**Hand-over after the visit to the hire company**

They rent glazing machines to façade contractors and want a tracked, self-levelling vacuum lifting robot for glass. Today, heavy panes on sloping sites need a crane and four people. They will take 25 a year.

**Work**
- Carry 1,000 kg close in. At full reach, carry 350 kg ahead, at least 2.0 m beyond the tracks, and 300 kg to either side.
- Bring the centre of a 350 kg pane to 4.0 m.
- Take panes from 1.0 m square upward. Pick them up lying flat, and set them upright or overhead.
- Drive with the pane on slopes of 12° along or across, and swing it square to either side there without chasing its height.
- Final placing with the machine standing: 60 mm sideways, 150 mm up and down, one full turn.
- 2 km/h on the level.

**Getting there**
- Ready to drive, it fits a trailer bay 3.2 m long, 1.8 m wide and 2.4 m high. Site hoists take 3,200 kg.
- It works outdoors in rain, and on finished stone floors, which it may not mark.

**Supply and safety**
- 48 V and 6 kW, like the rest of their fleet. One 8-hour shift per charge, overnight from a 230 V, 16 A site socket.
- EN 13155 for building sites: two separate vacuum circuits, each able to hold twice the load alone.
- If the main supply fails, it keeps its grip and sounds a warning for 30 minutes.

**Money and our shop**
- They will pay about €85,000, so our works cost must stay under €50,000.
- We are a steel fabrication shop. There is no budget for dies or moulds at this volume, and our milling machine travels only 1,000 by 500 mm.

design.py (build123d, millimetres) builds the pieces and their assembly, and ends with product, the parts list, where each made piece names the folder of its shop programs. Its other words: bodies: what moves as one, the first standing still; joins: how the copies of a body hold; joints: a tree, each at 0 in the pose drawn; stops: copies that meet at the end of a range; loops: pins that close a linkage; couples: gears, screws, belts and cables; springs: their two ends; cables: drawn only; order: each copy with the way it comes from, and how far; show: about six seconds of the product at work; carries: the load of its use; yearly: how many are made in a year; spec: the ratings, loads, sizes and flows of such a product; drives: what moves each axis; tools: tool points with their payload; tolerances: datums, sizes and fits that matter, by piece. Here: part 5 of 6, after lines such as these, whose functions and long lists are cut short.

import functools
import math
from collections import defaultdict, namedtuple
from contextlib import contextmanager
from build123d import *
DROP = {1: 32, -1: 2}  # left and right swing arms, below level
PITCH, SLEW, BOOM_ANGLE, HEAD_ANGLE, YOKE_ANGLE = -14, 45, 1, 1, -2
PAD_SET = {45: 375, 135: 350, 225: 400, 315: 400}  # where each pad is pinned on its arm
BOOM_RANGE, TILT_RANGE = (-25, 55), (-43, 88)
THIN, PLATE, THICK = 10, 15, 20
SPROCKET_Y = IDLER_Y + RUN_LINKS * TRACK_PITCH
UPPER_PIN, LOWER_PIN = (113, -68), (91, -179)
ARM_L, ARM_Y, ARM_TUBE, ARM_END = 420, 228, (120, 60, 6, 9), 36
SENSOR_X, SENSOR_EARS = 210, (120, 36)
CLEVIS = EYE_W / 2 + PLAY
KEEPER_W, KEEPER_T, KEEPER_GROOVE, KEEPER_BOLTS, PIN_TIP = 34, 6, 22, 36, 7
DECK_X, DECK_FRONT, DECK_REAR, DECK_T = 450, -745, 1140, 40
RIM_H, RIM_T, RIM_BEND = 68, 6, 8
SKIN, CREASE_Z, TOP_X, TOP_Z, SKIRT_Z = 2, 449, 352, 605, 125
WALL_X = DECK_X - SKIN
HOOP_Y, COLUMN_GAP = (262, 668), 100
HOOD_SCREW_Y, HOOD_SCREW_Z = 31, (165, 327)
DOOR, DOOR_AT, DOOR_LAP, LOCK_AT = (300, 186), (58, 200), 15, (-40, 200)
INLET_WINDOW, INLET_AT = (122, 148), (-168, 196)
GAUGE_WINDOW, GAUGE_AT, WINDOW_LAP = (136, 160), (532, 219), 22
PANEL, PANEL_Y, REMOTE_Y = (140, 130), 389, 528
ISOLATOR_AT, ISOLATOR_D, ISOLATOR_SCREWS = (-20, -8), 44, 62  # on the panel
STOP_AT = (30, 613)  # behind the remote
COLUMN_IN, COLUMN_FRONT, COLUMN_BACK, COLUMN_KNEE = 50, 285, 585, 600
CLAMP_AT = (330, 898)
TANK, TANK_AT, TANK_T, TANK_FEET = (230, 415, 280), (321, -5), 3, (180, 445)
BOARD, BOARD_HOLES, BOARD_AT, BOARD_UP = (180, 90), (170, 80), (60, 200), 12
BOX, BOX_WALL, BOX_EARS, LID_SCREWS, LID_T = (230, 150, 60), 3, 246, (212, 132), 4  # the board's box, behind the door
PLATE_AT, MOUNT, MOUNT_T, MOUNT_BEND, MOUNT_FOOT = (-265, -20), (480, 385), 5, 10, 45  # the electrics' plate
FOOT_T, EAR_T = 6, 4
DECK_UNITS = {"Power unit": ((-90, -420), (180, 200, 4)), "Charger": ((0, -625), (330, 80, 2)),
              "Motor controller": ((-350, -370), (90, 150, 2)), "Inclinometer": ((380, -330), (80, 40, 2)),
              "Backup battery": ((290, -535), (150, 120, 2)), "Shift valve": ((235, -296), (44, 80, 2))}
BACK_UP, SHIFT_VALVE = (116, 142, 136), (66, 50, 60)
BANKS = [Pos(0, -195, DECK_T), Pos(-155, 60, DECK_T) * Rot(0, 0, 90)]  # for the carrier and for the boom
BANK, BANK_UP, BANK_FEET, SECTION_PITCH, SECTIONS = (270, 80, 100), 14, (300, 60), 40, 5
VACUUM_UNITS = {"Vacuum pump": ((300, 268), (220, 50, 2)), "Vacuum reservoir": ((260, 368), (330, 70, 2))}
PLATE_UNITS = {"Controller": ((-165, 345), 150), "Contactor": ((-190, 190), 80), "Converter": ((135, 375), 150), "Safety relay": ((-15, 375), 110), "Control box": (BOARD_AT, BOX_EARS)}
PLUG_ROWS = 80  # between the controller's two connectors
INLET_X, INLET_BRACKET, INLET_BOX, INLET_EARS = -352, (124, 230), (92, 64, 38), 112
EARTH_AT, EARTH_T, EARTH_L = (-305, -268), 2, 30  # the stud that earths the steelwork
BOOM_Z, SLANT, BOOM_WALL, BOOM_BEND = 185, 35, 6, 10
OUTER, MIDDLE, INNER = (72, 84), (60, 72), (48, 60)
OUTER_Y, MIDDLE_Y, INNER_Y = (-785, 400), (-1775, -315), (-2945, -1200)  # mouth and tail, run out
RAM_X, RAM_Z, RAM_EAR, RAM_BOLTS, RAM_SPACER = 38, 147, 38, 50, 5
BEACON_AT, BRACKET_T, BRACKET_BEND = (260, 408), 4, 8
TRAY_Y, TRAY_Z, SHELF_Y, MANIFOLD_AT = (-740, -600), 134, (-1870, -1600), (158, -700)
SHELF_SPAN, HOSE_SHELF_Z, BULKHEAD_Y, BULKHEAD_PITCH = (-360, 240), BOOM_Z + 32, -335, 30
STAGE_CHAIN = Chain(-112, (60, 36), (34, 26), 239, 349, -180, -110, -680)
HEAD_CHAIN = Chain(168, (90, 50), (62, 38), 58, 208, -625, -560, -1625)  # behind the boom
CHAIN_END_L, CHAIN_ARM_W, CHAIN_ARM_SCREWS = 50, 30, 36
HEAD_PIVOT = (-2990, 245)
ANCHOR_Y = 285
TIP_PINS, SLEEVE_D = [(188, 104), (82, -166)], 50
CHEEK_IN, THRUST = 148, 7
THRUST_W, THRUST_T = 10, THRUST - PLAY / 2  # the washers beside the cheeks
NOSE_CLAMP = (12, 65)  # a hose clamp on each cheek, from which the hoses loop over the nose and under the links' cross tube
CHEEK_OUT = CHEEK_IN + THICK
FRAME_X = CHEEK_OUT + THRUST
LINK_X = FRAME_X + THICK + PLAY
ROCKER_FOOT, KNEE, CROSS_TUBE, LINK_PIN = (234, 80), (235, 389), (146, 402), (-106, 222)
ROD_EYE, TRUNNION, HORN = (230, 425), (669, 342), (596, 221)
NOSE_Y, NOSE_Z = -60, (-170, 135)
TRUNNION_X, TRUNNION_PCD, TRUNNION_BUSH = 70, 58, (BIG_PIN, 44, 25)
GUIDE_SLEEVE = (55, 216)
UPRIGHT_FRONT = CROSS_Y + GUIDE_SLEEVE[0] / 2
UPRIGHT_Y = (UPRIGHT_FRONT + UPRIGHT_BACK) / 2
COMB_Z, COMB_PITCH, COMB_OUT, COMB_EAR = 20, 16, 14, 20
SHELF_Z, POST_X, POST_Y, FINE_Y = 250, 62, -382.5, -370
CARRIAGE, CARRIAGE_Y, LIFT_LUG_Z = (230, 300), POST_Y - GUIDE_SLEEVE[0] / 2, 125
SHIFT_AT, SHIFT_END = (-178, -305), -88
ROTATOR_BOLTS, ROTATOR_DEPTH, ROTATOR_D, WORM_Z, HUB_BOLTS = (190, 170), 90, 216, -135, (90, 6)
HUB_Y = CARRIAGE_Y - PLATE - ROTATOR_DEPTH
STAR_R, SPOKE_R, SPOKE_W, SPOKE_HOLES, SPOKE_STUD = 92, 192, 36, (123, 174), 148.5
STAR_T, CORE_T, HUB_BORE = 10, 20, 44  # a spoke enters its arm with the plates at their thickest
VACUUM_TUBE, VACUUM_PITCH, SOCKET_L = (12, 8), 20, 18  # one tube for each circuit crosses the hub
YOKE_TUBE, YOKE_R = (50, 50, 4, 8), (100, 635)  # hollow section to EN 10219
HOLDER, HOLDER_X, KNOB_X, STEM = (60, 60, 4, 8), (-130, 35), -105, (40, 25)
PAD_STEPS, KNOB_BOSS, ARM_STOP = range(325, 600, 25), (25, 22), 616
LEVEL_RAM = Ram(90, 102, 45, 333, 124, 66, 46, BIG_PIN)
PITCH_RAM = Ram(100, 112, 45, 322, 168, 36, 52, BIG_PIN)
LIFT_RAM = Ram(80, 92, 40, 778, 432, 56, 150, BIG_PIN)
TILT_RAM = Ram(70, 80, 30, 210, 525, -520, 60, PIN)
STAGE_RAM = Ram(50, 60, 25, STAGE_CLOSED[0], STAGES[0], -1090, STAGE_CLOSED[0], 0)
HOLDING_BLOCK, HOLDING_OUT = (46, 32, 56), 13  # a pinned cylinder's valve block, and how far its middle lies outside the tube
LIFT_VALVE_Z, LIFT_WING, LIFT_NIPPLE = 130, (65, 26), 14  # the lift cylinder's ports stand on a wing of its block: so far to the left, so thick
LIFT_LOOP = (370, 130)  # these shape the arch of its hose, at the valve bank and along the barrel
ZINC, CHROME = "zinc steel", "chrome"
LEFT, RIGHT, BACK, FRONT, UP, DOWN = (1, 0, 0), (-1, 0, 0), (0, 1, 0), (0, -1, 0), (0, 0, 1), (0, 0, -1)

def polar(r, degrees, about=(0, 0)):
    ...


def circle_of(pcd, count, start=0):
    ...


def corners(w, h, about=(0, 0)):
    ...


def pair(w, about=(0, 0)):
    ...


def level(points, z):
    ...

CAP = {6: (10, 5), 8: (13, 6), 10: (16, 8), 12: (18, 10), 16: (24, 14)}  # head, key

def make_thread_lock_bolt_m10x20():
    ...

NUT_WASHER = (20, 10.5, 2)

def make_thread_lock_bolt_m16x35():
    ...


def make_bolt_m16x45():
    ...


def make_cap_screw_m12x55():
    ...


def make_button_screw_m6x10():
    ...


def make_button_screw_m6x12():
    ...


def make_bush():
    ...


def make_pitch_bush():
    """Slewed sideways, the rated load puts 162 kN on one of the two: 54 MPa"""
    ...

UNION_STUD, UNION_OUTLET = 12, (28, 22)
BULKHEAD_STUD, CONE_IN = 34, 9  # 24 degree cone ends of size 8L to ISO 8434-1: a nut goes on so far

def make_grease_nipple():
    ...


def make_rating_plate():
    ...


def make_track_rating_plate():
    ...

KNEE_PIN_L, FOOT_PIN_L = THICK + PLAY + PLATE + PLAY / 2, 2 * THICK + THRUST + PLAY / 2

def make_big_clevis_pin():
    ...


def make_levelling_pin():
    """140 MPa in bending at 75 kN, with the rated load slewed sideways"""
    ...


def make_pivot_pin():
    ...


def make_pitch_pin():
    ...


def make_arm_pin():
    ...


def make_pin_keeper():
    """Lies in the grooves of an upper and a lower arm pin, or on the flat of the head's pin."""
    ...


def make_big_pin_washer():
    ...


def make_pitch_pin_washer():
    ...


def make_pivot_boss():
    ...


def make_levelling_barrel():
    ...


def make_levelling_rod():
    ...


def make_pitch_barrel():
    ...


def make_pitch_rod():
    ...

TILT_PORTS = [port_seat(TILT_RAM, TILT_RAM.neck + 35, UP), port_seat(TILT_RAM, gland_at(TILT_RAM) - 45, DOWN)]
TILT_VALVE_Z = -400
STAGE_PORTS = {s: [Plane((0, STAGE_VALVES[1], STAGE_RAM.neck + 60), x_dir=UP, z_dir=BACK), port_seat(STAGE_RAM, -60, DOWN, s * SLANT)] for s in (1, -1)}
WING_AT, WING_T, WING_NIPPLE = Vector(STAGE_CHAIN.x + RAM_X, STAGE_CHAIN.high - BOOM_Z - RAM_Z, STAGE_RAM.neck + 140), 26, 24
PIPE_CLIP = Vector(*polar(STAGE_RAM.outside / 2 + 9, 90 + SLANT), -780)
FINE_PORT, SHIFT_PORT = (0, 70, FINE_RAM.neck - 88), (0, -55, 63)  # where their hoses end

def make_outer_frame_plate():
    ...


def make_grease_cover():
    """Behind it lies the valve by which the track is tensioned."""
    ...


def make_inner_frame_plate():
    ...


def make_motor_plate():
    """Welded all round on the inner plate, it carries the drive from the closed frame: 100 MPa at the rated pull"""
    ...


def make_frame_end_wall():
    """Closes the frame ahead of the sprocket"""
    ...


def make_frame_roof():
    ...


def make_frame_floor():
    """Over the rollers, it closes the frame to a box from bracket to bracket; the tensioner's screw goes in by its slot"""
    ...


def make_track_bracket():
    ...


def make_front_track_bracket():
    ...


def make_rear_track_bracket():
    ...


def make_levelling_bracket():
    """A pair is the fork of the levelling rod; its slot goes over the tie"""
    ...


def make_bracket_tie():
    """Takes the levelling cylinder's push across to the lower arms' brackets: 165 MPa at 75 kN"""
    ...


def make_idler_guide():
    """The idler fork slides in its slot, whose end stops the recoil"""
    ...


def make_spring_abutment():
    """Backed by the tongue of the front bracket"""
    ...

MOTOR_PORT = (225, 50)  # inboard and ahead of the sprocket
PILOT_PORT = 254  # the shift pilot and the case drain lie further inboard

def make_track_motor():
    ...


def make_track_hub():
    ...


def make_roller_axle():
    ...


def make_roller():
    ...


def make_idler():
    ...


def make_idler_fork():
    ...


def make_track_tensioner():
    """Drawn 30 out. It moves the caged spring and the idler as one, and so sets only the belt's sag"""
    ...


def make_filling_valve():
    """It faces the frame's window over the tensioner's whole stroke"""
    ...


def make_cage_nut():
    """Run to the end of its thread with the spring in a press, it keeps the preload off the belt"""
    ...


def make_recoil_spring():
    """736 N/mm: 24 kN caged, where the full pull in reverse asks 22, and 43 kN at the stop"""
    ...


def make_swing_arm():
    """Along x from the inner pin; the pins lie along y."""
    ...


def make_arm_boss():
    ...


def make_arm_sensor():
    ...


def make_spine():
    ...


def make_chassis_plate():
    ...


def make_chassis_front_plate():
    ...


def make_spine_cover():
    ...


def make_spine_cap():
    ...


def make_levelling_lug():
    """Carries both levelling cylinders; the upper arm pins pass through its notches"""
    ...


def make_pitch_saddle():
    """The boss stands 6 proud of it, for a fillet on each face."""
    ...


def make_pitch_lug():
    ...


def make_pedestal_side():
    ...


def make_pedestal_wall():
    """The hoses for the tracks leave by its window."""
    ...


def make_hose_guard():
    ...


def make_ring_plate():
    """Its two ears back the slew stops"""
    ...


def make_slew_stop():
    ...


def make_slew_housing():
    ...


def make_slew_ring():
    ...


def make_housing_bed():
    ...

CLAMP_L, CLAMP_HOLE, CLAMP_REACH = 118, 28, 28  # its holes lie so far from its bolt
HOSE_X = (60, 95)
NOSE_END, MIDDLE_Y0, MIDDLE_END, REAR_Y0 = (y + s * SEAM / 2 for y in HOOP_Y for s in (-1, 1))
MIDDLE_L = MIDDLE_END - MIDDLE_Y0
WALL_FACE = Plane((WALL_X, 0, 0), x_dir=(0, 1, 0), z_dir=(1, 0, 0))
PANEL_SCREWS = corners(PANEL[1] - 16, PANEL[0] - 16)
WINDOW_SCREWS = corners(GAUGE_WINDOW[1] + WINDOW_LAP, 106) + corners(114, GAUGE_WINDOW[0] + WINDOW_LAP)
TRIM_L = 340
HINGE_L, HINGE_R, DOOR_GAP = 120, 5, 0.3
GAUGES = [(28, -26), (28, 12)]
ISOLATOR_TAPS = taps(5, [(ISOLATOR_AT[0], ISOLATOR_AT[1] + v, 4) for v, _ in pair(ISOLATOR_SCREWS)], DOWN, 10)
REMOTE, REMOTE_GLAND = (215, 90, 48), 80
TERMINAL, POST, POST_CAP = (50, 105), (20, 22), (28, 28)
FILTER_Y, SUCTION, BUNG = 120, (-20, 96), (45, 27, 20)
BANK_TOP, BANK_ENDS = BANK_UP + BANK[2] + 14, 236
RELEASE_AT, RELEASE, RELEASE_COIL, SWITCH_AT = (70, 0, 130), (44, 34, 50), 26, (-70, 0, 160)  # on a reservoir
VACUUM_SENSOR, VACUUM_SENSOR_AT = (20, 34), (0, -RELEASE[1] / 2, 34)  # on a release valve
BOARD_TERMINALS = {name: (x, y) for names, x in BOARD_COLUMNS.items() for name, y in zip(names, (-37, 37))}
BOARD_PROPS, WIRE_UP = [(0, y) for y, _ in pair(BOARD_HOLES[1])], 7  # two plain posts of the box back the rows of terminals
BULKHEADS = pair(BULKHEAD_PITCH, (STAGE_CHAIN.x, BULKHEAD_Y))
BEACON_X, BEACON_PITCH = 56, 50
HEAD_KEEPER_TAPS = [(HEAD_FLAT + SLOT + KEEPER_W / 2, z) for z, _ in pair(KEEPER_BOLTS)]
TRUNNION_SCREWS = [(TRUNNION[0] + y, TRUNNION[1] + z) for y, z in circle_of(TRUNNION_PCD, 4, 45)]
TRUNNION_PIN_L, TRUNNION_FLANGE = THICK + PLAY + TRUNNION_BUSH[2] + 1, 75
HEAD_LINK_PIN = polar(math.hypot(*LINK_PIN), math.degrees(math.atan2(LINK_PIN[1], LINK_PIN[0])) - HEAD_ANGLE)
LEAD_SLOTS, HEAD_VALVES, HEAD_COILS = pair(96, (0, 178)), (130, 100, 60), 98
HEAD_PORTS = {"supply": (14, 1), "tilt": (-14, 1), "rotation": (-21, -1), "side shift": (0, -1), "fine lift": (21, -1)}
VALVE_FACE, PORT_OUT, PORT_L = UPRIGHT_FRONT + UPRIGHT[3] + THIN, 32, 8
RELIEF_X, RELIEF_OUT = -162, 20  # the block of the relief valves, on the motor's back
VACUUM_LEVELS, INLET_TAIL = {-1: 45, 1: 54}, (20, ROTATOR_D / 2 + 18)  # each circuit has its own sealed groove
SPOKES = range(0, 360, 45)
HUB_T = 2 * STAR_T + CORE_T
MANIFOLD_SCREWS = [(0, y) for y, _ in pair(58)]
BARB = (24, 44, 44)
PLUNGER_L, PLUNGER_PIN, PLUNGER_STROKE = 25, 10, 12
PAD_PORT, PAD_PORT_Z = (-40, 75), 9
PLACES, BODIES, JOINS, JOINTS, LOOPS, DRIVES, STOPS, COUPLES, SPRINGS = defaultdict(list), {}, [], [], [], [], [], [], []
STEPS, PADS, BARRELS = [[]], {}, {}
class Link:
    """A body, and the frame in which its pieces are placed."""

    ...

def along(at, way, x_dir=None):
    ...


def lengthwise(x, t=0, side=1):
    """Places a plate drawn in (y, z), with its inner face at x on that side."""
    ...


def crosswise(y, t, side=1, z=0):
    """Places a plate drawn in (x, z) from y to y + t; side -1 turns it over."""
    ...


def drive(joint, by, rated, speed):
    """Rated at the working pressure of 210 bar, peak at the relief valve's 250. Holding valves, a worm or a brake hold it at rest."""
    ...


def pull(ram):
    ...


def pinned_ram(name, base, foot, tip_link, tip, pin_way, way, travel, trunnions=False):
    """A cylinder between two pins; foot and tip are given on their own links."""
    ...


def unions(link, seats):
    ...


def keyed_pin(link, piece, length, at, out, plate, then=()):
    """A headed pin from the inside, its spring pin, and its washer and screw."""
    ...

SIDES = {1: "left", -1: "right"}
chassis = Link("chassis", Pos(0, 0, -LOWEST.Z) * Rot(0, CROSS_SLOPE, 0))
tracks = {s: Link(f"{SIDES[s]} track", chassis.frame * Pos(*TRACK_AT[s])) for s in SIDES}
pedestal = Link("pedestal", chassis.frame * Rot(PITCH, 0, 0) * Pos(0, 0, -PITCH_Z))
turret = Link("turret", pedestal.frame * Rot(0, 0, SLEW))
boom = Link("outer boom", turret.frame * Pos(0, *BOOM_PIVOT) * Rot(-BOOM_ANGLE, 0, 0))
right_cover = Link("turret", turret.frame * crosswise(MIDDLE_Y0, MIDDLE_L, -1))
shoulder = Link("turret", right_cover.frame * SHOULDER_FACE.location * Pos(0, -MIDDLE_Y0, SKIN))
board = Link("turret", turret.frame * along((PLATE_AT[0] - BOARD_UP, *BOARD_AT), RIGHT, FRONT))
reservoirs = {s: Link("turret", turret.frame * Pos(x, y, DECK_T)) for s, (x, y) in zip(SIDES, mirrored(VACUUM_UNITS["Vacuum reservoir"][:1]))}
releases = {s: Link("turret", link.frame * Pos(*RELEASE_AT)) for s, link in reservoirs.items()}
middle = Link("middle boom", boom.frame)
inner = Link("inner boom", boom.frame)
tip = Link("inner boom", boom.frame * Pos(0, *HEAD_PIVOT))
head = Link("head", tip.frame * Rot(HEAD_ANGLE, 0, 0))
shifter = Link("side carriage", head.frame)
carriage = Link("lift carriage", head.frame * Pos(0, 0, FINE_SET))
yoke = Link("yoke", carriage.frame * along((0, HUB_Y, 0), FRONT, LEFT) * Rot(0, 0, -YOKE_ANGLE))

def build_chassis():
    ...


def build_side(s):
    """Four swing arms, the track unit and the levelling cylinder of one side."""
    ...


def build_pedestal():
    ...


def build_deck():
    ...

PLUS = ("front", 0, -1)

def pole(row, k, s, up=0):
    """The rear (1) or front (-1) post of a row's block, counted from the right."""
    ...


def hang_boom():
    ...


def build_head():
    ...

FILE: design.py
def hang_head():
    t = tip
    with t.bench("cheeks", FRONT, 750):
        tube = t.put("Horn tube", along((-CHEEK_OUT, *HORN), LEFT))
        for s in SIDES:
            t.put("Trunnion lug", lengthwise(TRUNNION_X, THICK, s), (s, 0, 0), 140, weld=tube)
        cheeks = [t.put("Cheek", lengthwise(CHEEK_IN, THICK, s), (s, 0, 0), weld=tube) for s in SIDES]
        t.put("Nose plate", crosswise(NOSE_Y, PLATE), FRONT, weld=cheeks)
    for y, z in TIP_PINS:
        t.pin("Tip pin", (0, y, z), LEFT, "Flush washer", "Sunk screw M10x25")
    with t.bench("head", FRONT, 300):
        build_head()
    for s in SIDES:
        t.put("Big thrust washer", along((s * FRAME_X, 0, 0), (-s, 0, 0)), BACK, 100, [((s, 0, 0), 100)])
    t.pin("Head pin", (0, 0, 0), LEFT, flat=BACK)
    t.put("Pin keeper", along((CHEEK_IN, HEAD_KEEPER_TAPS[0][0], 0), RIGHT, UP), UP, 220)
    t.screws("Thread lock bolt M10x20", [(CHEEK_IN - KEEPER_T, *at) for at in HEAD_KEEPER_TAPS], RIGHT, [(UP, 200)])
    for s, side in SIDES.items():
        with t.bench(f"{side} nose clamp", (-s, 0, 0), 15, [(UP, 100)]):
            t.put("Hose clamp", along((s * CHEEK_IN, *NOSE_CLAMP), (-s, 0, 0), BACK))
            t.screws("Bolt M10x130", [(s * (CHEEK_IN - CLAMP_L), *NOSE_CLAMP)], (-s, 0, 0))
    t.joint("head tilt", "hinge", head, (0, 0, 0), LEFT, TILT_RANGE, HEAD_ANGLE)
    links, rockers = Link("tilt links", t.frame), {s: Link(f"{SIDES[s]} rocker", t.frame) for s in SIDES}
    for (s, rocker), cheek in zip(rockers.items(), cheeks):
        out = (s, 0, 0)
        t.put("Thrust washer", along((s * (FRAME_X - THRUST_T), *ROCKER_FOOT), out), out, 40)
        with t.bench(rocker.name, out, 40):
            plate = rocker.put("Rocker", lengthwise(FRAME_X, THICK, s))
            rocker.put("Rocker bush", along((s * FRAME_X, *ROCKER_FOOT), out), (-s, 0, 0), 30, press=plate)
        keyed_pin(t, "Rocker pin", FOOT_PIN_L, (s * CHEEK_IN, *ROCKER_FOOT), out, cheek, [((0, 1, 2), 300)])
        t.joint(rocker.name, "hinge", rocker, (0, *ROCKER_FOOT), LEFT)
    with t.bench("tilt links", UP, 250):
        tube = links.put("Cross tube", along((-LINK_X, *CROSS_TUBE), LEFT))
        for s in SIDES:
            links.put("Rod lug", lengthwise(CLEVIS, PLATE, s), (s, 0, 0), 180, weld=tube)
        plates = {s: links.put("Tilt link", lengthwise(LINK_X, PLATE, s), (s, 0, 0), weld=tube) for s in SIDES}
        for s, plate in plates.items():
            links.step([links.place("Short bush", along((s * LINK_X, *at), (s, 0, 0)), press=plate) for at in (KNEE, LINK_PIN)], (s, 0, 0), 20)
    for n, s in enumerate(SIDES, 1):
        for link, at, plate in ((rockers[s], KNEE, f"Rocker-{n}"), (head, HEAD_LINK_PIN, f"{SIDES[s].capitalize()} C plate-1")):
            keyed_pin(link, "Knee pin", KNEE_PIN_L, (s * FRAME_X, *at), (s, 0, 0), plate, [(UP, 250)])
    head.joint("link pin", "hinge", links, (0, *HEAD_LINK_PIN), LEFT)
    for rocker in rockers.values():
        rocker.loop(links, (0, *KNEE), LEFT)
    unit = pinned_ram("Tilt", t, (0, *TRUNNION), links, (0, *ROD_EYE), LEFT, UP, 120, trunnions=True)
    links.pin("Clevis pin", (0, *ROD_EYE), LEFT)
    for s in SIDES:
        x = s * (TRUNNION_X + THICK)
        t.put("Trunnion pin", along((x, *TRUNNION), (-s, 0, 0), BACK), (s, 0, 0), TRUNNION_PIN_L + 5)
        t.screws("Cap screw M8x30", [(x + s * THIN, y, z) for y, z in TRUNNION_SCREWS], (s, 0, 0))
    unions(BARRELS["Tilt"], TILT_PORTS)
    drive("head tilt", unit, 0.134 * pull(TILT_RAM), 5)  # at 70 degrees, where 1,000 kg asks 7.2 kN m; at 88 it gives 6.7 for 6.5, upright 18


def build_yoke():
    k, y = carriage, yoke
    unit = k.step([k.place("Rotator housing", along((0, CARRIAGE_Y - PLATE, 0), FRONT, LEFT)), y.place("Rotator ring", Pos(0, 0, -ROTATOR_DEPTH))], FRONT)
    k.screws("Cap screw M12x35", [(x, CARRIAGE_Y - PLATE - THICK, z) for x, z in corners(*ROTATOR_BOLTS)], FRONT)
    k.joint("rotation", "hinge", y, (0, HUB_Y, 0), BACK, (-180, 180), YOKE_ANGLE)
    drive("rotation", unit, 1500, 10)  # 23.2 N m a bar through the worm: rated at the reducing valve's 65 bar, peak at the relief valves' 77
    with y.bench("yoke", UP, 60):
        rear = y.put("Star plate")
        core = y.put("Hub core", Pos(0, 0, STAR_T), weld=rear)
        studs = y.step([y.place("Spoke stud", Pos(*polar(SPOKE_STUD, a), STAR_T), weld=rear) for a in SPOKES if a not in PAD_SET], UP)
        y.put("Star plate", Pos(0, 0, STAR_T + CORE_T), weld=[core, *studs])
        for angle in PAD_SET:
            arm = Link(y.name, y.frame * Rot(0, 0, angle) * Pos(0, 0, HUB_T / 2))
            for s in (1, -1):
                arm.put("Arm shim", along((0, 0, s * HUB_T / 2), (0, 0, s), LEFT), (0, 0, s))
            arm.put("Yoke arm", way=LEFT, travel=100)
            for piece, s, out, travel in (("Bolt M10x65", 1, 0, 70), ("Washer M10", -1, 0, 25), ("Lock nut M10", -1, NUT_WASHER[2], 25)):  # arm and spoke are reamed together
                arm.step([arm.place(piece, along((r, 0, s * (YOKE_TUBE[1] / 2 + out)), (0, 0, s), BACK)) for r in SPOKE_HOLES], (0, 0, s), travel)
    y.screws("Cap screw M12x60", level(circle_of(*HUB_BOLTS, 30), HUB_T), UP)
    y.step([y.place("Vacuum tube", Pos(*at, -SOCKET_L)) for at in pair(VACUUM_PITCH)], UP, HUB_T + 2 * SOCKET_L)
    y.put("Vacuum manifold", Pos(0, 0, HUB_T))
    y.screws("Button screw M5x10", level(MANIFOLD_SCREWS, HUB_T + 4), UP)
    for n, (angle, reach) in enumerate(PAD_SET.items(), 1):
        arm = Link(y.name, y.frame * Rot(0, 0, angle) * Pos(0, 0, HUB_T / 2))
        slack = (HOLDER[0] - 2 * HOLDER[2] - YOKE_TUBE[0]) / 2
        pad = Link(f"pad {n}", arm.frame * Pos(reach, slack, 0))
        knob = Link(f"pad knob {n}", pad.frame)
        with pad.bench(f"pad holder {n}", LEFT, YOKE_R[1] - reach - HOLDER_X[0] + 10):
            holder = pad.put("Pad holder")
            pad.put("Pad stem", Pos(0, 0, HOLDER[1] / 2), weld=holder)
            pad.put("Knob boss", along((KNOB_X, HOLDER[0] / 2, 0), BACK), BACK, weld=holder)
        at = along((KNOB_X, HOLDER[0] / 2 + KNOB_BOSS[1], 0), BACK)
        body, pin = pad.step([pad.place("Plunger body", at), knob.place("Star knob", at)], BACK, 45)
        arm.put("Tube cap", along((YOKE_R[1], 0, 0), LEFT, BACK), LEFT, 20, press=f"Yoke arm-{n}")
        stop, = arm.screws("Cap screw M6x20", [(ARM_STOP, 0, -YOKE_TUBE[1] / 2)], DOWN)  # keeps the holder on its arm
        seat = Pos(0, 0, HOLDER[1] / 2 + STEM[1])
        pad.put("Vacuum pad", seat, UP, 30)
        pad.put("Pad cover", seat, UP, 40)
        span = (SPOKE_HOLES[1] + NUT_WASHER[0] / 2 - HOLDER_X[0], ARM_STOP - CAP[6][0] / 2 - HOLDER_X[1])
        arm.joint(pad.name, "slide", pad, (reach, 0, 0), LEFT, span, reach, after={knob.name: PLUNGER_STROKE}, holds_by=[pin, f"Yoke arm-{n}"])
        pad.joint(knob.name, "slide", knob, (KNOB_X, 0, 0), BACK, (0, PLUNGER_STROKE), holds_by=[pin, body])  # by the plunger's own spring
        STOPS.extend({"joint": knob.name, "at": end, "between": [pin, body]} for end in (0, PLUNGER_STROKE))
        STOPS.extend({"joint": pad.name, "at": end - reach, "between": [holder, other]} for end, other in zip(span, (f"Washer M10-{2 * n}", stop)))
        PADS[angle] = pad


def fit_hood():
    t = turret
    with t.bench("rear cover", BACK, 500):
        cover = t.put("Rear cover", crosswise(REAR_Y0, 0, -1))
        t.put("Rear panel", crosswise(DECK_REAR - SKIN, SKIN), BACK, weld=cover)
    left_cover, edge = Link(t.name, t.frame * crosswise(MIDDLE_Y0, MIDDLE_L)), Pos(COLUMN_GAP, TOP_Z, (MIDDLE_L - TRIM_L) / 2)
    with t.bench("left cover", LEFT, 450):
        cover = left_cover.put("Left cover")
        left_cover.put("Edge trim", edge, RIGHT, 15, clamp=cover)
    with t.bench("right cover", (-1, 0, 1), 300):
        cover = right_cover.put("Right cover")
        right_cover.put("Edge trim", edge, RIGHT, 15, clamp=cover)
        wall = Link(t.name, right_cover.frame * WALL_FACE.location * Pos(GAUGE_AT[1], GAUGE_AT[0] - MIDDLE_Y0))
        wall.put("Window pane", Pos(0, 0, -3), DOWN)
        wall.screws("Button screw M5x12", level(WINDOW_SCREWS, SKIN), UP)
        wall.screws("Lock nut M5", level(WINDOW_SCREWS, -3), DOWN)
        shoulder.put("Control panel", Pos(0, PANEL_Y))
        shoulder.screws("Tapping screw", [(u, v + PANEL_Y, 4) for u, v in PANEL_SCREWS], UP)
        shoulder.put("Isolator", Pos(0, PANEL_Y, 4) * Pos(*ISOLATOR_AT), UP, 70)
        shoulder.screws("Button screw M5x12", [Vector(hole["from"]) + Vector(0, PANEL_Y, 4) for hole in ISOLATOR_TAPS], UP)
        shoulder.put("Stop button", Pos(*STOP_AT))
        shoulder.put("Panel nut", along((*STOP_AT, -SKIN), DOWN), DOWN, 45)
    shoulder.put("Remote", Pos(0, REMOTE_Y), magnet=cover)
    with t.bench("nose", FRONT, 900):
        build_nose()
    for s in SIDES:
        t.screws("Button screw M6x10", [(s * DECK_X, y + u, z) for y in HOOP_Y for u, _ in pair(2 * HOOD_SCREW_Y) for z in HOOD_SCREW_Z], (s, 0, 0))


def build_nose():
    t, face = turret, -DECK_X - DOOR_GAP - SKIN
    skirt = t.put("Nose skirt", Pos(0, 0, RIM_H))
    top = t.put("Nose top", weld=skirt)
    for s, name in ((1, "Left"), (-1, "Right")):
        bevel = t.put(f"{name} bevel", way=(s, 0, 1), weld=[top, skirt])
        wall = t.put(f"{name} nose side", lengthwise(WALL_X, SKIN, s), (s, 0, 0), weld=[bevel, skirt])
    door, lock = Link("door", t.frame), Link("door lock", t.frame)
    hinge = (-DECK_X - SKIN - HINGE_R, DOOR_AT[0] + DOOR[0] / 2 + HINGE_R + 1, DOOR_AT[1])
    leaf = door.put("Door", lengthwise(face), RIGHT)
    t.step([t.place("Hinge pin half", Pos(*hinge), weld=wall), door.place("Hinge socket half", Pos(*hinge), weld=leaf)], RIGHT)
    at = along((face, *LOCK_AT), RIGHT, FRONT)
    t.step([door.place("Lock housing", at), lock.place("Lock spindle", at)], RIGHT, 30)
    door.put("Panel nut", along((face + SKIN, *LOCK_AT), LEFT), LEFT, 25)
    cam = lock.put("Lock cam", at, LEFT, 25)
    lock.screws("Button screw M5x10", [(face + 17, *LOCK_AT)], LEFT)
    t.joint("door", "hinge", door, hinge, DOWN, (0, 100), after={"door lock": 90}, holds_by=[cam, wall])
    door.joint("door lock", "hinge", lock, (face, *LOCK_AT), LEFT, holds_by="hand")  # the lock's own detent keeps it shut


build_chassis()
build_pedestal()
for side in SIDES:
    build_side(side)
build_deck()
hang_boom()
hang_head()
build_yoke()
fit_hood()


CABLES = []
HOSE, POWER, SIGNAL, EARTH = "black rubber", "#c8401c plastic", "#2a2a2e plastic", "#8fbf1f plastic"
# A sleeve holds a twin hose and the lead of that drive's sensor: DN4 on the head, DN6 for the cylinders, DN10 for the tracks
HEAD_SLEEVE, RAM_SLEEVE, TRACK_SLEEVE = 20, 26, 34
PILOT_SLEEVE = 18  # a track motor's shift pilot and case drain, DN4
CHAIN_HOSE = 12  # compact hose DN6 to SAE 100R19, 280 bar, which bends to a radius of 50
VALVES = ("right drive", "right levelling", "pitch", "left levelling", "left drive", "slew", "lift", "head", "telescope 1", "telescope 2")


def lead(d, finish, *runs, bend=4):
    """A hose or cable from corner to corner. Each run names the link that carries its corners; bend: the radius in diameters."""
    stops = [(link.name, Vector(link.point(p))) for link, *points in runs for p in points]
    legs = [b - a for (_, a), (_, b) in zip(stops, stops[1:])]
    turns = [0, *(math.tan(math.radians(a.get_angle(b)) / 2) for a, b in zip(legs, legs[1:])), 0]
    room = [leg.length / (a + b + 1e-9) for leg, a, b in zip(legs, turns, turns[1:])]
    through = [(*stops[0], legs[0])]
    for k, (body, corner) in enumerate(stops[1:-1], 1):
        back = turns[k] * min(bend * d, room[k - 1], room[k])
        through += [(body, corner + leg.normalized() * s * back, leg) for s, leg in ((-1, legs[k - 1]), (1, legs[k]))]
    through.append((*stops[-1], legs[-1]))
    kept = [p for p, before in zip(through, [None, *through]) if not before or (p[1] - before[1]).length > 1]
    CABLES.append({"d": d, "finish": finish, "through": [[body, [round(v, 1) for v in at], [round(v, 4) for v in way.normalized()]] for body, at, way in kept]})


def section(name, z, aside=0):
    """Rises from a drive's section of the valve banks."""
    bank, k = divmod(VALVES.index(name), SECTIONS)
    at = (BANKS[bank] * Pos(SECTION_PITCH * (k - SECTIONS // 2), aside, BANK_TOP)).position
    return turret, at, (at.X, at.Y, z)


def outlet(seat, *beyond):
    """The mouth of an elbow union, and points so far on from it."""
    return [seat.from_local_coords((UNION_OUTLET[0] + run, 0, UNION_OUTLET[1])) for run in (0, *beyond)]


def through_chain(chain, mover, x=0, z=0):
    """From the fixed end round the bend to the moving end; x and z: the place in the chain."""
    x, low, high, back = chain.x + x, chain.low - z, chain.high + z, chain.bend + (chain.high - chain.low) / 2 + z
    return (boom, (x, chain.fixed + CHAIN_END_L / 2, low), (x, back, low)), (mover, (x, back, high), (x, chain.moving + CHAIN_END_L / 2, high))


def ports(name, ram, z, side=1):
    """Comes down on the valve block of a cylinder."""
    y = side * (ram.outside / 2 + 43)
    return BARRELS[name], (0, y + side * 115, z + 28), (0, y, z + 28)


def plug(k, row=-1):
    """Leaves the controller's lower (-1) or upper (1) connector."""
    (y, z), _ = PLATE_UNITS["Controller"]
    return [(PLATE_AT[0] - x, y - 45 + 10 * k, z + row * PLUG_ROWS / 2) for x in (60, 95)]


def terminal(name, out=0):
    """From a terminal of the board through its gland, and then so far out from the board."""
    x, y = BOARD_TERMINALS[name]
    beyond = math.copysign(BOX[1] / 2 + 45, y)
    return board, (x, y + math.copysign(4, y), WIRE_UP), (x, beyond, WIRE_UP), *[(x, beyond, out)] * bool(out)


def run_carrier_hoses():
    def down(name, x, y, z, out, over, aside=0):
        return section(name, over, aside), (pedestal, (x, y, over), (x, y, z), (x, out, z))

    for s, sweep in ((1, [(110, -300, 30), (340, -290, -60), (400, -100, -80), (300, 230, -95), (290, 430, -150)]),
                     (-1, [(-175, -290, 110), (-270, -190, 70), (-400, -130, 55), (-450, 230, 40), (-480, 400, 10)])):
        lead(TRACK_SLEEVE, HOSE, *down(f"{SIDES[s]} drive", s * 37, 28, -235, -335, 370, -15), (chassis, *sweep),
             (tracks[s], (-s * MOTOR_PORT[0], 520, 0), (-s * MOTOR_PORT[0], SPROCKET_Y - MOTOR_PORT[1], 0)))
        top = Vector(*DECK_UNITS["Shift valve"][0], DECK_T + SHIFT_VALVE[2] + PORT_L) + Vector(s * 18, 0)
        lead(PILOT_SLEEVE, HOSE, (turret, top, (top.X, top.Y, 380)), (pedestal, (s * 36, -22, 425), (s * 36, -22, -208), (s * 36, -345, -208)),
             (chassis, *[Vector(at) + Vector(0, 0, 27) for at in sweep]), (tracks[s], (-s * PILOT_PORT, 530, 0), (-s * PILOT_PORT, SPROCKET_Y - MOTOR_PORT[1], 0)), bend=7)
        lead(RAM_SLEEVE, HOSE, *down(f"{SIDES[s]} levelling", s * 13, -20, -213, -345, 310), (chassis, (s * 130, -260, 55), (s * 200, -130, 80)), ports(f"{SIDES[s]} levelling", LEVEL_RAM, 130))
    lead(RAM_SLEEVE, HOSE, *down("pitch", 0, 8, -145, 330, 350), ports("Pitch", PITCH_RAM, 70), bend=3)
    lead(RAM_SLEEVE, HOSE, *down("slew", 0, 46, -226, 340, 420), (pedestal, (40, 440, -90), (250, 500, -56), (250, 385, -56)))
    for s in SIDES:
        sensor = Link(f"{SIDES[s]} front upper arm", chassis.frame * Pos(s * UPPER_PIN[0], -ARM_Y, UPPER_PIN[1]) * Rot(0, 0, 90 - 90 * s) * Rot(0, DROP[s], 0))
        lead(7, SIGNAL, (turret, *plug(1.5 + s / 2), (-340, -100, 440), (-60, -60, 440)), (pedestal, (s * 4, -52, 200), (s * 4, -52, -145), (s * 4, -270, -145)),
             (chassis, (s * 4, -290, 60), (s * 60, -260, 15)), (sensor, (110, 0, 58), (SENSOR_X - 45, 0, 58)), bend=6)


def up_the_column(s, y, x=0):
    """Through the gap beside the column, and through a hole of the clamp."""
    gap = s * (COLUMN_IN + PLATE + COLUMN_GAP) / 2
    clamp = [(s * (COLUMN_IN + PLATE + x), CLAMP_AT[0] - CLAMP_REACH, CLAMP_AT[1] + u) for u in (-90, 65)] if x else [(gap + s * 30, y + 10, CLAMP_AT[1] - 60)]
    return turret, (gap, y, 420), (gap, y, 680), *clamp


def out_along_the_boom(coupler, x, z):
    """From a coupling of the manifold through the head's chain and the carrier, to the boom's tip."""
    at = Vector(MANIFOLD_AT[0] + 28 * coupler - 42, MANIFOLD_AT[1] + 14, TRAY_Z - 92)
    mouth = (HEAD_CHAIN.x + x, HEAD_CHAIN.fixed - CHAIN_END_L / 2 - 15, HEAD_CHAIN.low - z)
    return (boom, at, mouth), *through_chain(HEAD_CHAIN, inner, x, z), (tip, (HEAD_CHAIN.x + x, ANCHOR_Y - 45, HEAD_CHAIN.high + z - HEAD_PIVOT[1]), (110 + x, 150, z - 33))


def over_the_nose(x, aside, low, top, down):
    """Up through a clamp on a cheek, and over the nose in a loop that the head's tilt draws on; down: where it drops on the head."""
    y = NOSE_CLAMP[0] + CLAMP_REACH + aside
    return (tip, (x, y, low), (x, y, top)), (shifter, (*down, top))


def head_port(name, z):
    """A pair of ports of the head's valves, and the hose's way from them between the uprights."""
    x, up = HEAD_PORTS[name]
    return [(x, VALVE_FACE + PORT_OUT, at) for at in (up * (HEAD_VALVES[1] / 2 + PORT_L), z)]


def through_comb(k):
    return GUIDE_SLEEVE[1] / 2 + COMB_OUT, UPRIGHT_Y + k * COMB_PITCH

def run_boom_hoses():
    for chain, mover in ((STAGE_CHAIN, middle), (HEAD_CHAIN, inner)):
        wide, high = chain.size
        for k in (-1, 0, 1):
            lead(high, "black plastic", *through_chain(chain, mover, k * (wide - high) / 2))
    port = Vector(LIFT_WING[0], -LIFT_RAM.outside / 2 - HOLDING_OUT, LIFT_VALVE_Z + LIFT_WING[1] + LIFT_NIPPLE)  # the lift's hose arches across the barrel's front, and takes up its swing
    lead(RAM_SLEEVE, HOSE, section("lift", LIFT_LOOP[0]), (BARRELS["Lift"], port + Vector(UP) * LIFT_LOOP[1], port), bend=5)
    ram_z, wing, mouth = BOOM_Z + RAM_Z, WING_AT - Vector(0, 0, WING_NIPPLE), STAGE_CHAIN.fixed - CHAIN_END_L / 2
    for hole, y, (x, _) in zip(HOSE_X, (345, 315), BULKHEADS[::-1]):  # to the second stage
        z, aside, start = HOSE_SHELF_Z + BRACKET_T - BULKHEAD_STUD - UNION_OUTLET[1], x - STAGE_CHAIN.x, BULKHEAD_Y + UNION_OUTLET[0]
        lead(18, HOSE, section("telescope 2", 290, -1.25 * aside), up_the_column(-1, y, hole), (boom, (x - 10, 70, 70), (x - 10, 30, z), (x - 10, -150, z), (x, -250, z), (x, start, z)))
        z = HOSE_SHELF_Z + BRACKET_T + UNION_OUTLET[1]
        lead(CHAIN_HOSE, HOSE, (boom, (x, start, z), (x, start + 40, z), (STAGE_CHAIN.x + 2 * aside / 3, mouth - 10, STAGE_CHAIN.low)), *through_chain(STAGE_CHAIN, middle, 2 * aside / 3),
             (BARRELS["telescope 2"], *[wing + Vector(u, 0, v) for u, v in ((2 * aside / 3, -70), (aside, -35), (aside, 0))]), bend=5)
    x, z = STAGE_CHAIN.x, STAGE_CHAIN.low  # the lead of the second stage's position sensor lies between them
    lead(6, SIGNAL, (turret, *plug(8, 1), (-345, -110, 445), (-240, -50, 460), (-120, 250, 350)), up_the_column(-1, 380),
         (boom, (x - 52, 90, 100), (x - 52, 0, z), (x - 52, mouth - 40, z + 40), (x, mouth - 90, z + 50), (x, mouth - 50, z)), *through_chain(STAGE_CHAIN, middle), (BARRELS["telescope 2"], wing), bend=10)
    lead(RAM_SLEEVE, HOSE, section("telescope 1", 510), (turret, (-90, 20, 530), (110, 20, 500), (110, 260, 340)), up_the_column(1, 380),
         (boom, (112, 140, -20), (100, 300, 40), (100, 500, 170), (RAM_X, 500, ram_z), (RAM_X, OUTER_Y[0] + THICK - STAGE_RAM.neck, ram_z)))
    clipped = [PIPE_CLIP + Vector(0, 0, run) for run in (-60, 600)]
    for name, (rear, front), way in (("telescope 1", STAGE_PORTS[1], []), ("telescope 2", STAGE_PORTS[-1], clipped), ("Tilt", TILT_PORTS, [])):  # the pipes to the rod sides
        lead(10, ZINC, (BARRELS[name], *outlet(rear, 40), *way, *outlet(front, 40)[::-1]))
    inlet = Vector(MANIFOLD_AT[0] - 55, MANIFOLD_AT[1] + 30, TRAY_Z - 42)
    lead(RAM_SLEEVE, HOSE, section("head", 440), (turret, (-75, 25, 480), (120, 30, 450), (120, 200, 310)), up_the_column(1, 315, HOSE_X[0]),
         (boom, (100, -200, 15), (inlet.X, -420, inlet.Z), inlet), bend=3)
    (rx, ry), (px, py) = (VACUUM_UNITS[name][0] for name in ("Vacuum reservoir", "Vacuum pump"))
    for s, (u, v) in zip(SIDES, GAUGES):  # the two vacuum circuits
        lead(12, "clear", (turret, (s * px + 58, py, DECK_T + 110), (s * px + 58, py, 230), (s * rx - 20, ry, 230), (s * rx - 20, ry, DECK_T + 124)), bend=3)
        across = [(150, 400, 530), (110, 635, 530), (-110, 635, 530), (-200, 420, 520)] * (s > 0)
        lead(6, "clear", (releases[s], (-15, 0, RELEASE[2]), (-15, 0, 100)), (turret, (s * rx - 60, ry, 380), *across), (shoulder, (u, v + PANEL_Y, -90), (u, v + PANEL_Y, -40)))
        over = [] if s > 0 else [(-150, 400, 500), (-110, 620, 500), (82, 620, 500)]
        lead(12, HOSE, (releases[s], (0, 0, RELEASE[2] + PORT_L), (0, 0, 160)), (turret, *over, (82, 347 + 6 * s, 490), (82, 347 + 6 * s, 655), (165 + 6 * s, 290, 700),
                           *[(COLUMN_IN + PLATE + HOSE_X[1] + 6 * s, CLAMP_AT[0] - CLAMP_REACH, CLAMP_AT[1] + u) for u in (-90, 55)]),
             (boom, (72 + 6 * s, -260, 0), (76 + 6 * s, -520, 100), inlet + Vector(6 * s + 4, 70, 26), inlet + Vector(6 * s + 4, 0, 26)))
        x, y, z, (u, v) = s * INLET_TAIL[0], CARRIAGE_Y - PLATE - VACUUM_LEVELS[s], 180 - 7 * s, through_comb((s - 1) / 2)
        lead(12, HOSE, *out_along_the_boom(2.5 + s / 2, 14, 7 * s), (tip, (122, 55 - 6 * s, 7 * s - 45)), *over_the_nose(CHEEK_IN - HOSE_X[1] + 4, -6 * s, 0, 295 - 8 * s, (u, v)),
             (shifter, (u, v, -70 - 8 * s), (u + 14, -345 - 8 * s, -70 - 8 * s)), (carriage, (u + 14, -345 - 8 * s, z), (u + 14, y, z), (x, y, z), (x, y, INLET_TAIL[1])), bend=10)
    end, _ = head_port("supply", 0)
    lead(RAM_SLEEVE, HOSE, *out_along_the_boom(1, -15, 3), *over_the_nose(CHEEK_IN - HOSE_X[0], 0, -30, 345, end[:2]), (shifter, end), bend=5)
    (u, v), node = through_comb(1), UPRIGHT_FRONT - 12
    lead(10, SIGNAL, (turret, *plug(3), (-345, -110, 445), (-100, -70, 460), (150, -20, 440), (150, 260, 330)), up_the_column(1, 410),
         (boom, (140, 0, -10), (140, -560, -10), (158, -690, -10), (158, -690, HEAD_CHAIN.low)), *out_along_the_boom(0, 3, 0)[1:],
         (tip, (112, 50, -50)), *over_the_nose(CHEEK_IN - HOSE_X[1] - 7, 0, -5, 275, (u, v)), (shifter, (u, v, -125), (u, -315, -125), (20, node, -125), (20, node, -55)), bend=10)


def run_head_hoses():
    side, (end, _) = TILT_RAM.outside / 2 + 25, head_port("tilt", 0)
    lead(HEAD_SLEEVE, HOSE, (BARRELS["Tilt"], (side, 0, TILT_VALVE_Z), (side + 70, 0, TILT_VALVE_Z)), (tip, (115, 560, 285), (-105, 270, 215), (-105, 255, -45)),
         *over_the_nose(HOSE_X[0] - CHEEK_IN, 0, -50, 305, end[:2]), (shifter, end), bend=6)
    x, y, z = SHIFT_PORT
    lead(HEAD_SLEEVE, HOSE, (shifter, *head_port("side shift", -120), (-25, SHIFT_AT[0], SHIFT_AT[1] - y)), (head, (FRAME_X - z, SHIFT_AT[0], SHIFT_AT[1] - y)))
    end = Vector(FINE_PORT) + Vector(0, FINE_Y, -SHELF_Z - THICK)
    lead(HEAD_SLEEVE, HOSE, (shifter, *head_port("fine lift", -200), (0, VALVE_FACE + PORT_OUT, end.Z), end), bend=3)
    motor = CARRIAGE_Y - PLATE + RELIEF_OUT
    lead(HEAD_SLEEVE, HOSE, (shifter, *head_port("rotation", -140), (-70, -175, -250), (RELIEF_X, -215, -235)), (carriage, (RELIEF_X, -290, WORM_Z), (RELIEF_X, motor, WORM_Z)))
    (x, z), node, coil = LEAD_SLOTS[0], UPRIGHT_FRONT - 12, VALVE_FACE + PORT_OUT
    lead(6, SIGNAL, (shifter, (-20, node, 55), (-20, node, 100), (x, node - 10, z), (x, coil, z), (-HEAD_COILS / 2, coil, 125)))
    lead(6, SIGNAL, (shifter, (0, node, -55), (0, node, -170), (-124, -300, -170)), (carriage, (-124, -380, WORM_Z), (-124, -426, WORM_Z)))
    # Each side of the manifold is one circuit, and feeds two pads that lie opposite. The loops let each pad go out to its last hole
    x, y, z = BARB[0], BARB[1], HUB_T + BARB[2]
    loops = {135: [(x, y, z), (x, 170, z), (-70, 230, 75), (-125, 130, 62), (-105, -125, 62), (-195, -115, 66), (-170, 50, 80)],
             315: [(x, -y, z), (x, -315, 90), (x + 8, -325, -10), (62, -170, 62), (120, -100, 78), (195, -90, 80)],
             45: [(-x, y, z), (-x, 120, z + 12), (30, 150, z + 16)], 225: [(-x, -y, z), (-x, -290, 75)]}
    (u, v), port = PAD_PORT, HOLDER[1] / 2 + STEM[1] + PAD_PORT_Z
    coils = {45: [(u - 80, v + 25, port - 15), (u + 50, v + 25, port - 15), (u + 50, v + 110, port - 8), (u - 90, v + 110, port)],
             225: [(u - 100, v + 25, port - 15), (u + 40, v + 25, port - 15), (u + 40, v + 110, port - 8), (u - 90, v + 110, port)]}
    for angle, loop in loops.items():
        lead(12, "clear", (yoke, *loop), (PADS[angle], *coils.get(angle, ()), (u - 80, v, port), (u - 9, v, port)), bend=8)


def run_oil_and_power():
    t, (tx, ty), (px, py) = turret, TANK_AT, DECK_UNITS["Power unit"][0]
    x, z = tx + SUCTION[0], DECK_T + FOOT_T + SUCTION[1]
    (first_out, first_in), (second_in, second_out) = ([(bank * Pos(u, 0, BANK_TOP)).position for u, _ in pair(BANK_ENDS)] for bank in BANKS)
    rise, spread = Vector(0, 0, 100), (second_in - first_out) / 2
    lead(25, HOSE, (t, (x, ty - TANK[1] / 2 - 46, z), (x, py, z), (px + 294.5, py, z)), bend=3)
    lead(20, HOSE, (t, (px + 247, py, DECK_T + 147), (px + 247, py, 270), first_in + rise, first_in))
    lead(TRACK_SLEEVE, HOSE, (t, first_out, first_out + rise / 4, first_out + 2.3 * rise - spread, second_in + 2.3 * rise + spread, second_in + rise / 4, second_in), bend=3)  # carry-over and return
    lead(20, HOSE, (t, second_out, second_out + rise, (-225, 120, 400), (-200, -40, 460), (60, -40, 440), (200, ty + FILTER_Y, 400), (tx - 42, ty + FILTER_Y, 400)))
    (x, y), (wide, deep, _), z = DECK_UNITS["Shift valve"][0], SHIFT_VALVE, DECK_T + 40  # the shift valve's supply and its drain
    tapping = (BANKS[0] * Pos(BANK[0] / 2, 0, 60)).position
    lead(10, HOSE, (t, tapping, tapping + Vector(35, 0), (x - wide / 2 - 35, y, z), (x - wide / 2, y, z)))
    lead(10, HOSE, (t, (x + wide / 2, y, z), (x + 105, y + 10, z), (x + 105, y + 50, 350), (tx, ty, 385), (tx, ty + FILTER_Y - 42, 385)))
    rim, up = POST_CAP[0] / 2, 18

    def strap(start, end):
        """Arches over the bar from one post's clamp to the next, and leans in under the hood."""
        a, b = pole(*start, up), pole(*end, up)
        crown = Vector(0.92 * (a.X + b.X) / 2, (a.Y + b.Y) / 2, max(a.Z, b.Z) + 25 + abs(a.Z - b.Z) / 3)
        lead(14, POWER, (t, a + (crown - a).normalized() * rim, crown, b + (crown - b).normalized() * rim))

    for row, k in (("front", 0), ("rear", 0), ("rear", 1), ("rear", 2), ("front", 2)):
        strap((row, k, 1), (row, k + 1, -1))
    strap(("front", 1, 1), ("rear", 0, -1))
    strap(("rear", 3, 1), ("front", 3, 1))
    (cy, cz), _ = PLATE_UNITS["Contactor"]
    stud, top, (u, v), fuse = PLATE_AT[0] - 65, DECK_T + 68, ISOLATOR_AT, pole(*PLUS, 15) + Vector(0, -43)
    lead(14, POWER, (t, fuse, fuse + Vector(0, -30, -35), (-385, 385, 330), (-290, 395, 350)), (shoulder, (u, v + PANEL_Y + 11, -125), (u, v + PANEL_Y + 11, -56)), bend=3)
    lead(14, POWER, (shoulder, (u, v + PANEL_Y - 11, -56), (u, v + PANEL_Y - 11, -115)), (t, (-400, 250, 340), (-400, -20, 320), (stud, -95, cz + 25), (stud, cy + 25, cz + 25)), bend=3)
    lead(14, POWER, (t, (stud, cy - 25, cz + 25), (stud, -330, cz + 25), (stud, -330, top)))
    lead(14, HOSE, (t, pole("front", 2, -1, up) + Vector(0, -rim), (160, 350, 450), (180, 160, 280), (170, -150, 310), (-200, -365, 300), (-320, -365, 200), (-320, -365, top)))
    for y, finish in ((-400, POWER), (-420, HOSE)):
        lead(14, finish, (t, (-365, y, top), (-365, y, DECK_T + 196), (px - 125, y, DECK_T + 196)))
    (ex, ey), (iy, iz) = EARTH_AT, INLET_AT
    x, gland = INLET_X - INLET_BOX[2] / 2, iz - INLET_BOX[0] / 2 - 22
    lead(10, SIGNAL, (t, (x, iy - 18, gland), (x, iy - 18, 70), (-425, -270, 65), (-425, -490, 65), (-260, -625, 80), (-145, -625, 80)))
    lead(4, EARTH, (t, (x, iy + 18, gland), (x, iy + 18, 60), (x, iy + 80, 55), (ex, iy + 80, 55), (ex, ey + 55, DECK_T + 3), (ex, ey + EARTH_L, DECK_T + 3)))
    lead(8, HOSE, (t, (-303, -345, top), (-303, -345, 190), (-278, -300, 190), (-278, cy - 29, 190)))  # the return of charger and converter
    lead(12, POWER, (t, (-115, -600, 122), (-115, -600, 175), (-280, -540, 175), (-290, -290, 165), (-290, cy - 29, 165)))
    lead(8, POWER, (t, (-285, cy + 29, 165), (-285, -85, 165), (-345, -60, 300), (-345, 170, 305), (-285, 170, 305), (-285, 170, PLATE_UNITS["Converter"][0][1] - 35)), bend=3)


def run_signals():
    t, (sy, sz) = turret, PLATE_UNITS["Safety relay"][0]

    def safety(k, z=-15):
        """Leaves the safety relay's face."""
        return [(PLATE_AT[0] - x, sy - 30 + 20 * k, sz + z) for x in (45, 90)]

    def to_shoulder(u, v, deep=40):
        return shoulder, (u, v, -deep - 45), (u, v, -deep)

    (y, z), x = PLATE_UNITS["Converter"][0], PLATE_AT[0] - BOARD_UP - WIRE_UP
    lead(8, POWER, terminal("supply"), (t, (x, y + 55, 80), (x, y + 55, z - 35)))  # from the converter
    # The backup battery: its charge and its rail in one lead, its power-fail contact, and the key's second pole, which enables it
    ends = ((8, POWER, [(t, (-350, -75, 435), (-365, -70, 320)), (board, *terminal("back-up", 60)[:0:-1])]),
            (6, SIGNAL, [(t, (-355, -80, 430), (-372, -75, 380), (-372, -75, 80)), (board, *terminal("power fail", 60)[:0:-1])]),
            (6, SIGNAL, [(t, (-290, 230, 480), (-310, 400, 480)), to_shoulder(12, PANEL_Y + 44)]))
    for k, (d, finish, runs) in enumerate(ends, 1):
        at = Vector(*DECK_UNITS["Backup battery"][0], DECK_T + BACK_UP[2]) + Vector(12 * k - 45, 45)
        lead(d, finish, (t, at, (at.X, at.Y, 290), (12 * k, -300, 400), (-230, 10 * k - 125, 450)), *runs)
    lead(8, POWER, terminal("valves", 85), (t, *safety(3)[::-1]))
    lead(6, SIGNAL, terminal("controls", 95), (t, *safety(2)[::-1]))
    lead(10, SIGNAL, (t, *safety(1), *plug(8.5)[::-1]))  # supplies, enable outputs and read-back
    lead(6, SIGNAL, (t, *safety(0), (-345, -90, 270), (-300, -125, 245), (-300, -125, 200), (-300, -161, 200)))  # the contactor's coil and mirror contact
    lead(6, SIGNAL, (t, *safety(3, 15), (-370, 240, 430), (-280, 330, 540), (-280, 560, 530)), to_shoulder(*STOP_AT))
    lead(6, SIGNAL, terminal("key", 90), (t, (-375, 225, 90), (-375, 240, 400)), to_shoulder(2, PANEL_Y + 44))
    lead(6, SIGNAL, terminal("alarm", 80), (t, (-357, -85, 85), (-357, -85, 280), *plug(7.5)[::-1]))
    lead(6, SIGNAL, terminal("beacon", 60), (t, (-337, 55, 445), (-200, -10, 490), (160, -10, 470), (160, 270, 350)), up_the_column(1, 435),
         (boom, (100, 180, 0), (84, 200, 150), (84, BEACON_AT[0], 290), (OUTER[0] + BEACON_X, BEACON_AT[0], 340), (OUTER[0] + BEACON_X, *BEACON_AT)))
    (px, py), switch = VACUUM_UNITS["Vacuum pump"][0], Vector(SWITCH_AT)
    coil, sensor = Vector(-RELEASE[0] / 2 - RELEASE_COIL / 2, 0, 34), Vector(VACUUM_SENSOR_AT) + Vector(FRONT) * VACUUM_SENSOR[1]
    for s, n in ((-1, 1), (1, 2)):
        over = [(-345, 20, 445), (-200, -20, 500), (175, -20, 470), (185, 240, 300)] if s > 0 else [(-385, 230, 300)]
        lead(6, SIGNAL, terminal(f"pump {n}", 70), (t, *over, (s * px - 40, py, 200), (s * px - 40, py, DECK_T + 72)))
        lead(6, SIGNAL, terminal(f"switch {n}", 100 + 5 * s), (t, (-385 - 5 * s, 215, 85), (-385 - 5 * s, 215, 260), *over), (reservoirs[s], switch + Vector(0, 0, 50), switch))
        for k, end in enumerate(([coil + Vector(0, 0, 60), coil], [sensor + Vector(0, -35), sensor]), 2 * n):  # the controller works each release valve, and reads each sensor
            across = [(180, -40, 465 + 4 * k), (190, 240, 290 + 8 * k)] if s > 0 else [(-245, 230, 290 + 8 * k)]
            lead(6, SIGNAL, (t, *plug(k + 1, 1), (-335, 8 * k - 150, 440), (-235, 8 * k - 110, 475), *across), (releases[s], *end))
    x, y = DECK_UNITS["Shift valve"][0]
    lead(6, SIGNAL, (t, *plug(7, 1), (-335, -125, 440), (-235, -150, 450), (x + 8, y - 55, 360), (x + 8, y - 55, DECK_T + 52)))
    for k, bank in enumerate(BANKS):  # coils from the controller, enable valves from the safety relay
        for start, d, aside in ((plug(4 + k), 10, -80), (safety(k, 15), 6, -40)):
            at = (bank * Pos(aside, (2 * k - 1) * 80, BANK_UP + 73)).position
            lead(d, SIGNAL, (t, *start, (-340, -60 - d, 445), (-235, -60 - d, 445), at + Vector(0, 0, 120), at))
    lead(6, SIGNAL, (t, *plug(0.5), (-375, -300, 250), (-377, -330, 150), (-377, -330, DECK_T + 68)))
    x, y = DECK_UNITS["Inclinometer"][0]
    lead(6, SIGNAL, (t, *plug(0), (-335, -285, 300), (-200, -305, 200), (x - 60, -305, 200), (x, y, 130), (x, y, DECK_T + 34)))
    lead(8, SIGNAL, (t, *plug(6), (-385, -60, 350), (-385, 230, 400)), to_shoulder(5, PANEL_Y - 40))
    coil = [(-330 + 4 * k, *polar(31, 90 * k + 45, (610, TOP_Z + 28))) for k in range(1, 54)]  # the remote's lead is coiled
    gland = -REMOTE[0] / 2 - REMOTE_GLAND
    lead(6, SIGNAL, (shoulder, (gland, REMOTE_Y, 24), (gland - 40, REMOTE_Y, 24)), (t, (-480, 660, 300), (-462, 700, 335), (-462, 655, 460), (-360, 655, 622), *coil, (-85, 610, 625), (-85, 610, 560),
                                                                                       (-120, 420, 550), (-355, 150, 440), *safety(2, 15)[::-1]))


run_carrier_hoses()
run_boom_hoses()
run_head_hoses()
run_oil_and_power()
run_signals()


if __name__ == "__main__":
    assembly = Compound(children=[
        *[place * make_spine() for place in PLACES["Spine"]],  # Spine
        *[place * make_pitch_saddle() for place in PLACES["Pitch saddle"]],  # Pitch saddle
        *[place * make_pivot_boss() for place in PLACES["Pivot boss"]],  # Pivot boss
        *[place * make_levelling_lug() for place in PLACES["Levelling lug"]],  # Levelling lug
        *[place * make_chassis_plate() for place in PLACES["Chassis plate"]],  # Chassis plate
        *[place * make_chassis_front_plate() for place in PLACES["Chassis front plate"]],  # Chassis front plate
        *[place * make_pitch_lug() for place in PLACES["Pitch lug"]],  # Pitch lug
        *[place * make_spine_cap() for place in PLACES["Spine cap"]],  # Spine cap
        *[place * make_pitch_bush() for place in PLACES["Pitch bush"]],  # Pitch bush
        *[place * make_spine_cover() for place in PLACES["Spine cover"]],  # Spine cover
        *[place * make_thread_lock_bolt_m10x20() for place in PLACES["Thread lock bolt M10x20"]],  # Thread lock bolt M10x20
        *[place * make_ring_plate() for place in PLACES["Ring plate"]],  # Ring plate
        *[place * make_pedestal_side() for place in PLACES["Pedestal side"]],  # Pedestal side
        *[place * make_pedestal_wall() for place in PLACES["Pedestal wall"]],  # Pedestal wall
        *[place * make_slew_stop() for place in PLACES["Slew stop"]],  # Slew stop
        *[place * make_housing_bed() for place in PLACES["Housing bed"]],  # Housing bed
        *[place * make_slew_housing() for place in PLACES["Slew housing"]],  # Slew housing
        *[place * make_slew_ring() for place in PLACES["Slew ring"]],  # Slew ring
        *[place * make_bolt_m16x45() for place in PLACES["Bolt M16x45"]],  # Bolt M16x45
        *[place * make_grease_nipple() for place in PLACES["Grease nipple"]],  # Grease nipple
        *[place * make_rating_plate() for place in PLACES["Rating plate"]],  # Rating plate
        *[place * make_hose_guard() for place in PLACES["Hose guard"]],  # Hose guard
        *[place * make_button_screw_m6x12() for place in PLACES["Button screw M6x12"]],  # Button screw M6x12
        *[place * make_pitch_pin() for place in PLACES["Pitch pin"]],  # Pitch pin
        *[place * make_pitch_pin_washer() for place in PLACES["Pitch pin washer"]],  # Pitch pin washer
        *[place * make_pitch_barrel() for place in PLACES["Pitch barrel"]],  # Pitch barrel
        *[place * make_pitch_rod() for place in PLACES["Pitch rod"]],  # Pitch rod
        *[place * make_pivot_pin() for place in PLACES["Pivot pin"]],  # Pivot pin
        *[place * make_big_pin_washer() for place in PLACES["Big pin washer"]],  # Big pin washer
        *[place * make_big_clevis_pin() for place in PLACES["Big clevis pin"]],  # Big clevis pin
        *[place * make_swing_arm() for place in PLACES["Swing arm"]],  # Swing arm
        *[place * make_arm_boss() for place in PLACES["Arm boss"]],  # Arm boss
        *[place * make_bush() for place in PLACES["Bush"]],  # Bush
        *[place * make_arm_sensor() for place in PLACES["Arm sensor"]],  # Arm sensor
        *[place * make_button_screw_m6x10() for place in PLACES["Button screw M6x10"]],  # Button screw M6x10
        *[place * make_arm_pin() for place in PLACES["Arm pin"]],  # Arm pin
        *[place * make_pin_keeper() for place in PLACES["Pin keeper"]],  # Pin keeper
        *[place * make_levelling_barrel() for place in PLACES["Levelling barrel"]],  # Levelling barrel
        *[place * make_levelling_rod() for place in PLACES["Levelling rod"]],  # Levelling rod
        *[place * make_levelling_pin() for place in PLACES["Levelling pin"]],  # Levelling pin
        *[place * make_inner_frame_plate() for place in PLACES["Inner frame plate"]],  # Inner frame plate
        *[place * make_frame_roof() for place in PLACES["Frame roof"]],  # Frame roof
        *[place * make_bracket_tie() for place in PLACES["Bracket tie"]],  # Bracket tie
        *[place * make_levelling_bracket() for place in PLACES["Levelling bracket"]],  # Levelling bracket
        *[place * make_track_bracket() for place in PLACES["Track bracket"]],  # Track bracket
        *[place * make_rear_track_bracket() for place in PLACES["Rear track bracket"]],  # Rear track bracket
        *[place * make_front_track_bracket() for place in PLACES["Front track bracket"]],  # Front track bracket
        *[place * make_frame_floor() for place in PLACES["Frame floor"]],  # Frame floor
        *[place * make_spring_abutment() for place in PLACES["Spring abutment"]],  # Spring abutment
        *[place * make_frame_end_wall() for place in PLACES["Frame end wall"]],  # Frame end wall
        *[place * make_motor_plate() for place in PLACES["Motor plate"]],  # Motor plate
        *[place * make_idler_guide() for place in PLACES["Idler guide"]],  # Idler guide
        *[place * make_outer_frame_plate() for place in PLACES["Outer frame plate"]],  # Outer frame plate
        *[place * make_track_tensioner() for place in PLACES["Track tensioner"]],  # Track tensioner
        *[place * make_recoil_spring() for place in PLACES["Recoil spring"]],  # Recoil spring
        *[place * make_idler_fork() for place in PLACES["Idler fork"]],  # Idler fork
        *[place * make_idler() for place in PLACES["Idler"]],  # Idler
        *[place * make_cage_nut() for place in PLACES["Cage nut"]],  # Cage nut
        *[place * make_cap_screw_m12x55() for place in PLACES["Cap screw M12x55"]],  # Cap screw M12x55
        *[place * make_filling_valve() for place in PLACES["Filling valve"]],  # Filling valve
        *[place * make_grease_cover() for place in PLACES["Grease cover"]],  # Grease cover
        *[place * make_track_rating_plate() for place in PLACES["Track rating plate"]],  # Track rating plate
        *[place * make_roller_axle() for place in PLACES["Roller axle"]],  # Roller axle
        *[place * make_roller() for place in PLACES["Roller"]],  # Roller
        *[place * make_thread_lock_bolt_m16x35() for place in PLACES["Thread lock bolt M16x35"]],  # Thread lock bolt M16x35
        *[place * make_track_motor() for place in PLACES["Track motor"]],  # Track motor
        *[place * make_track_hub() for place in PLACES["Track hub"]],  # Track hub
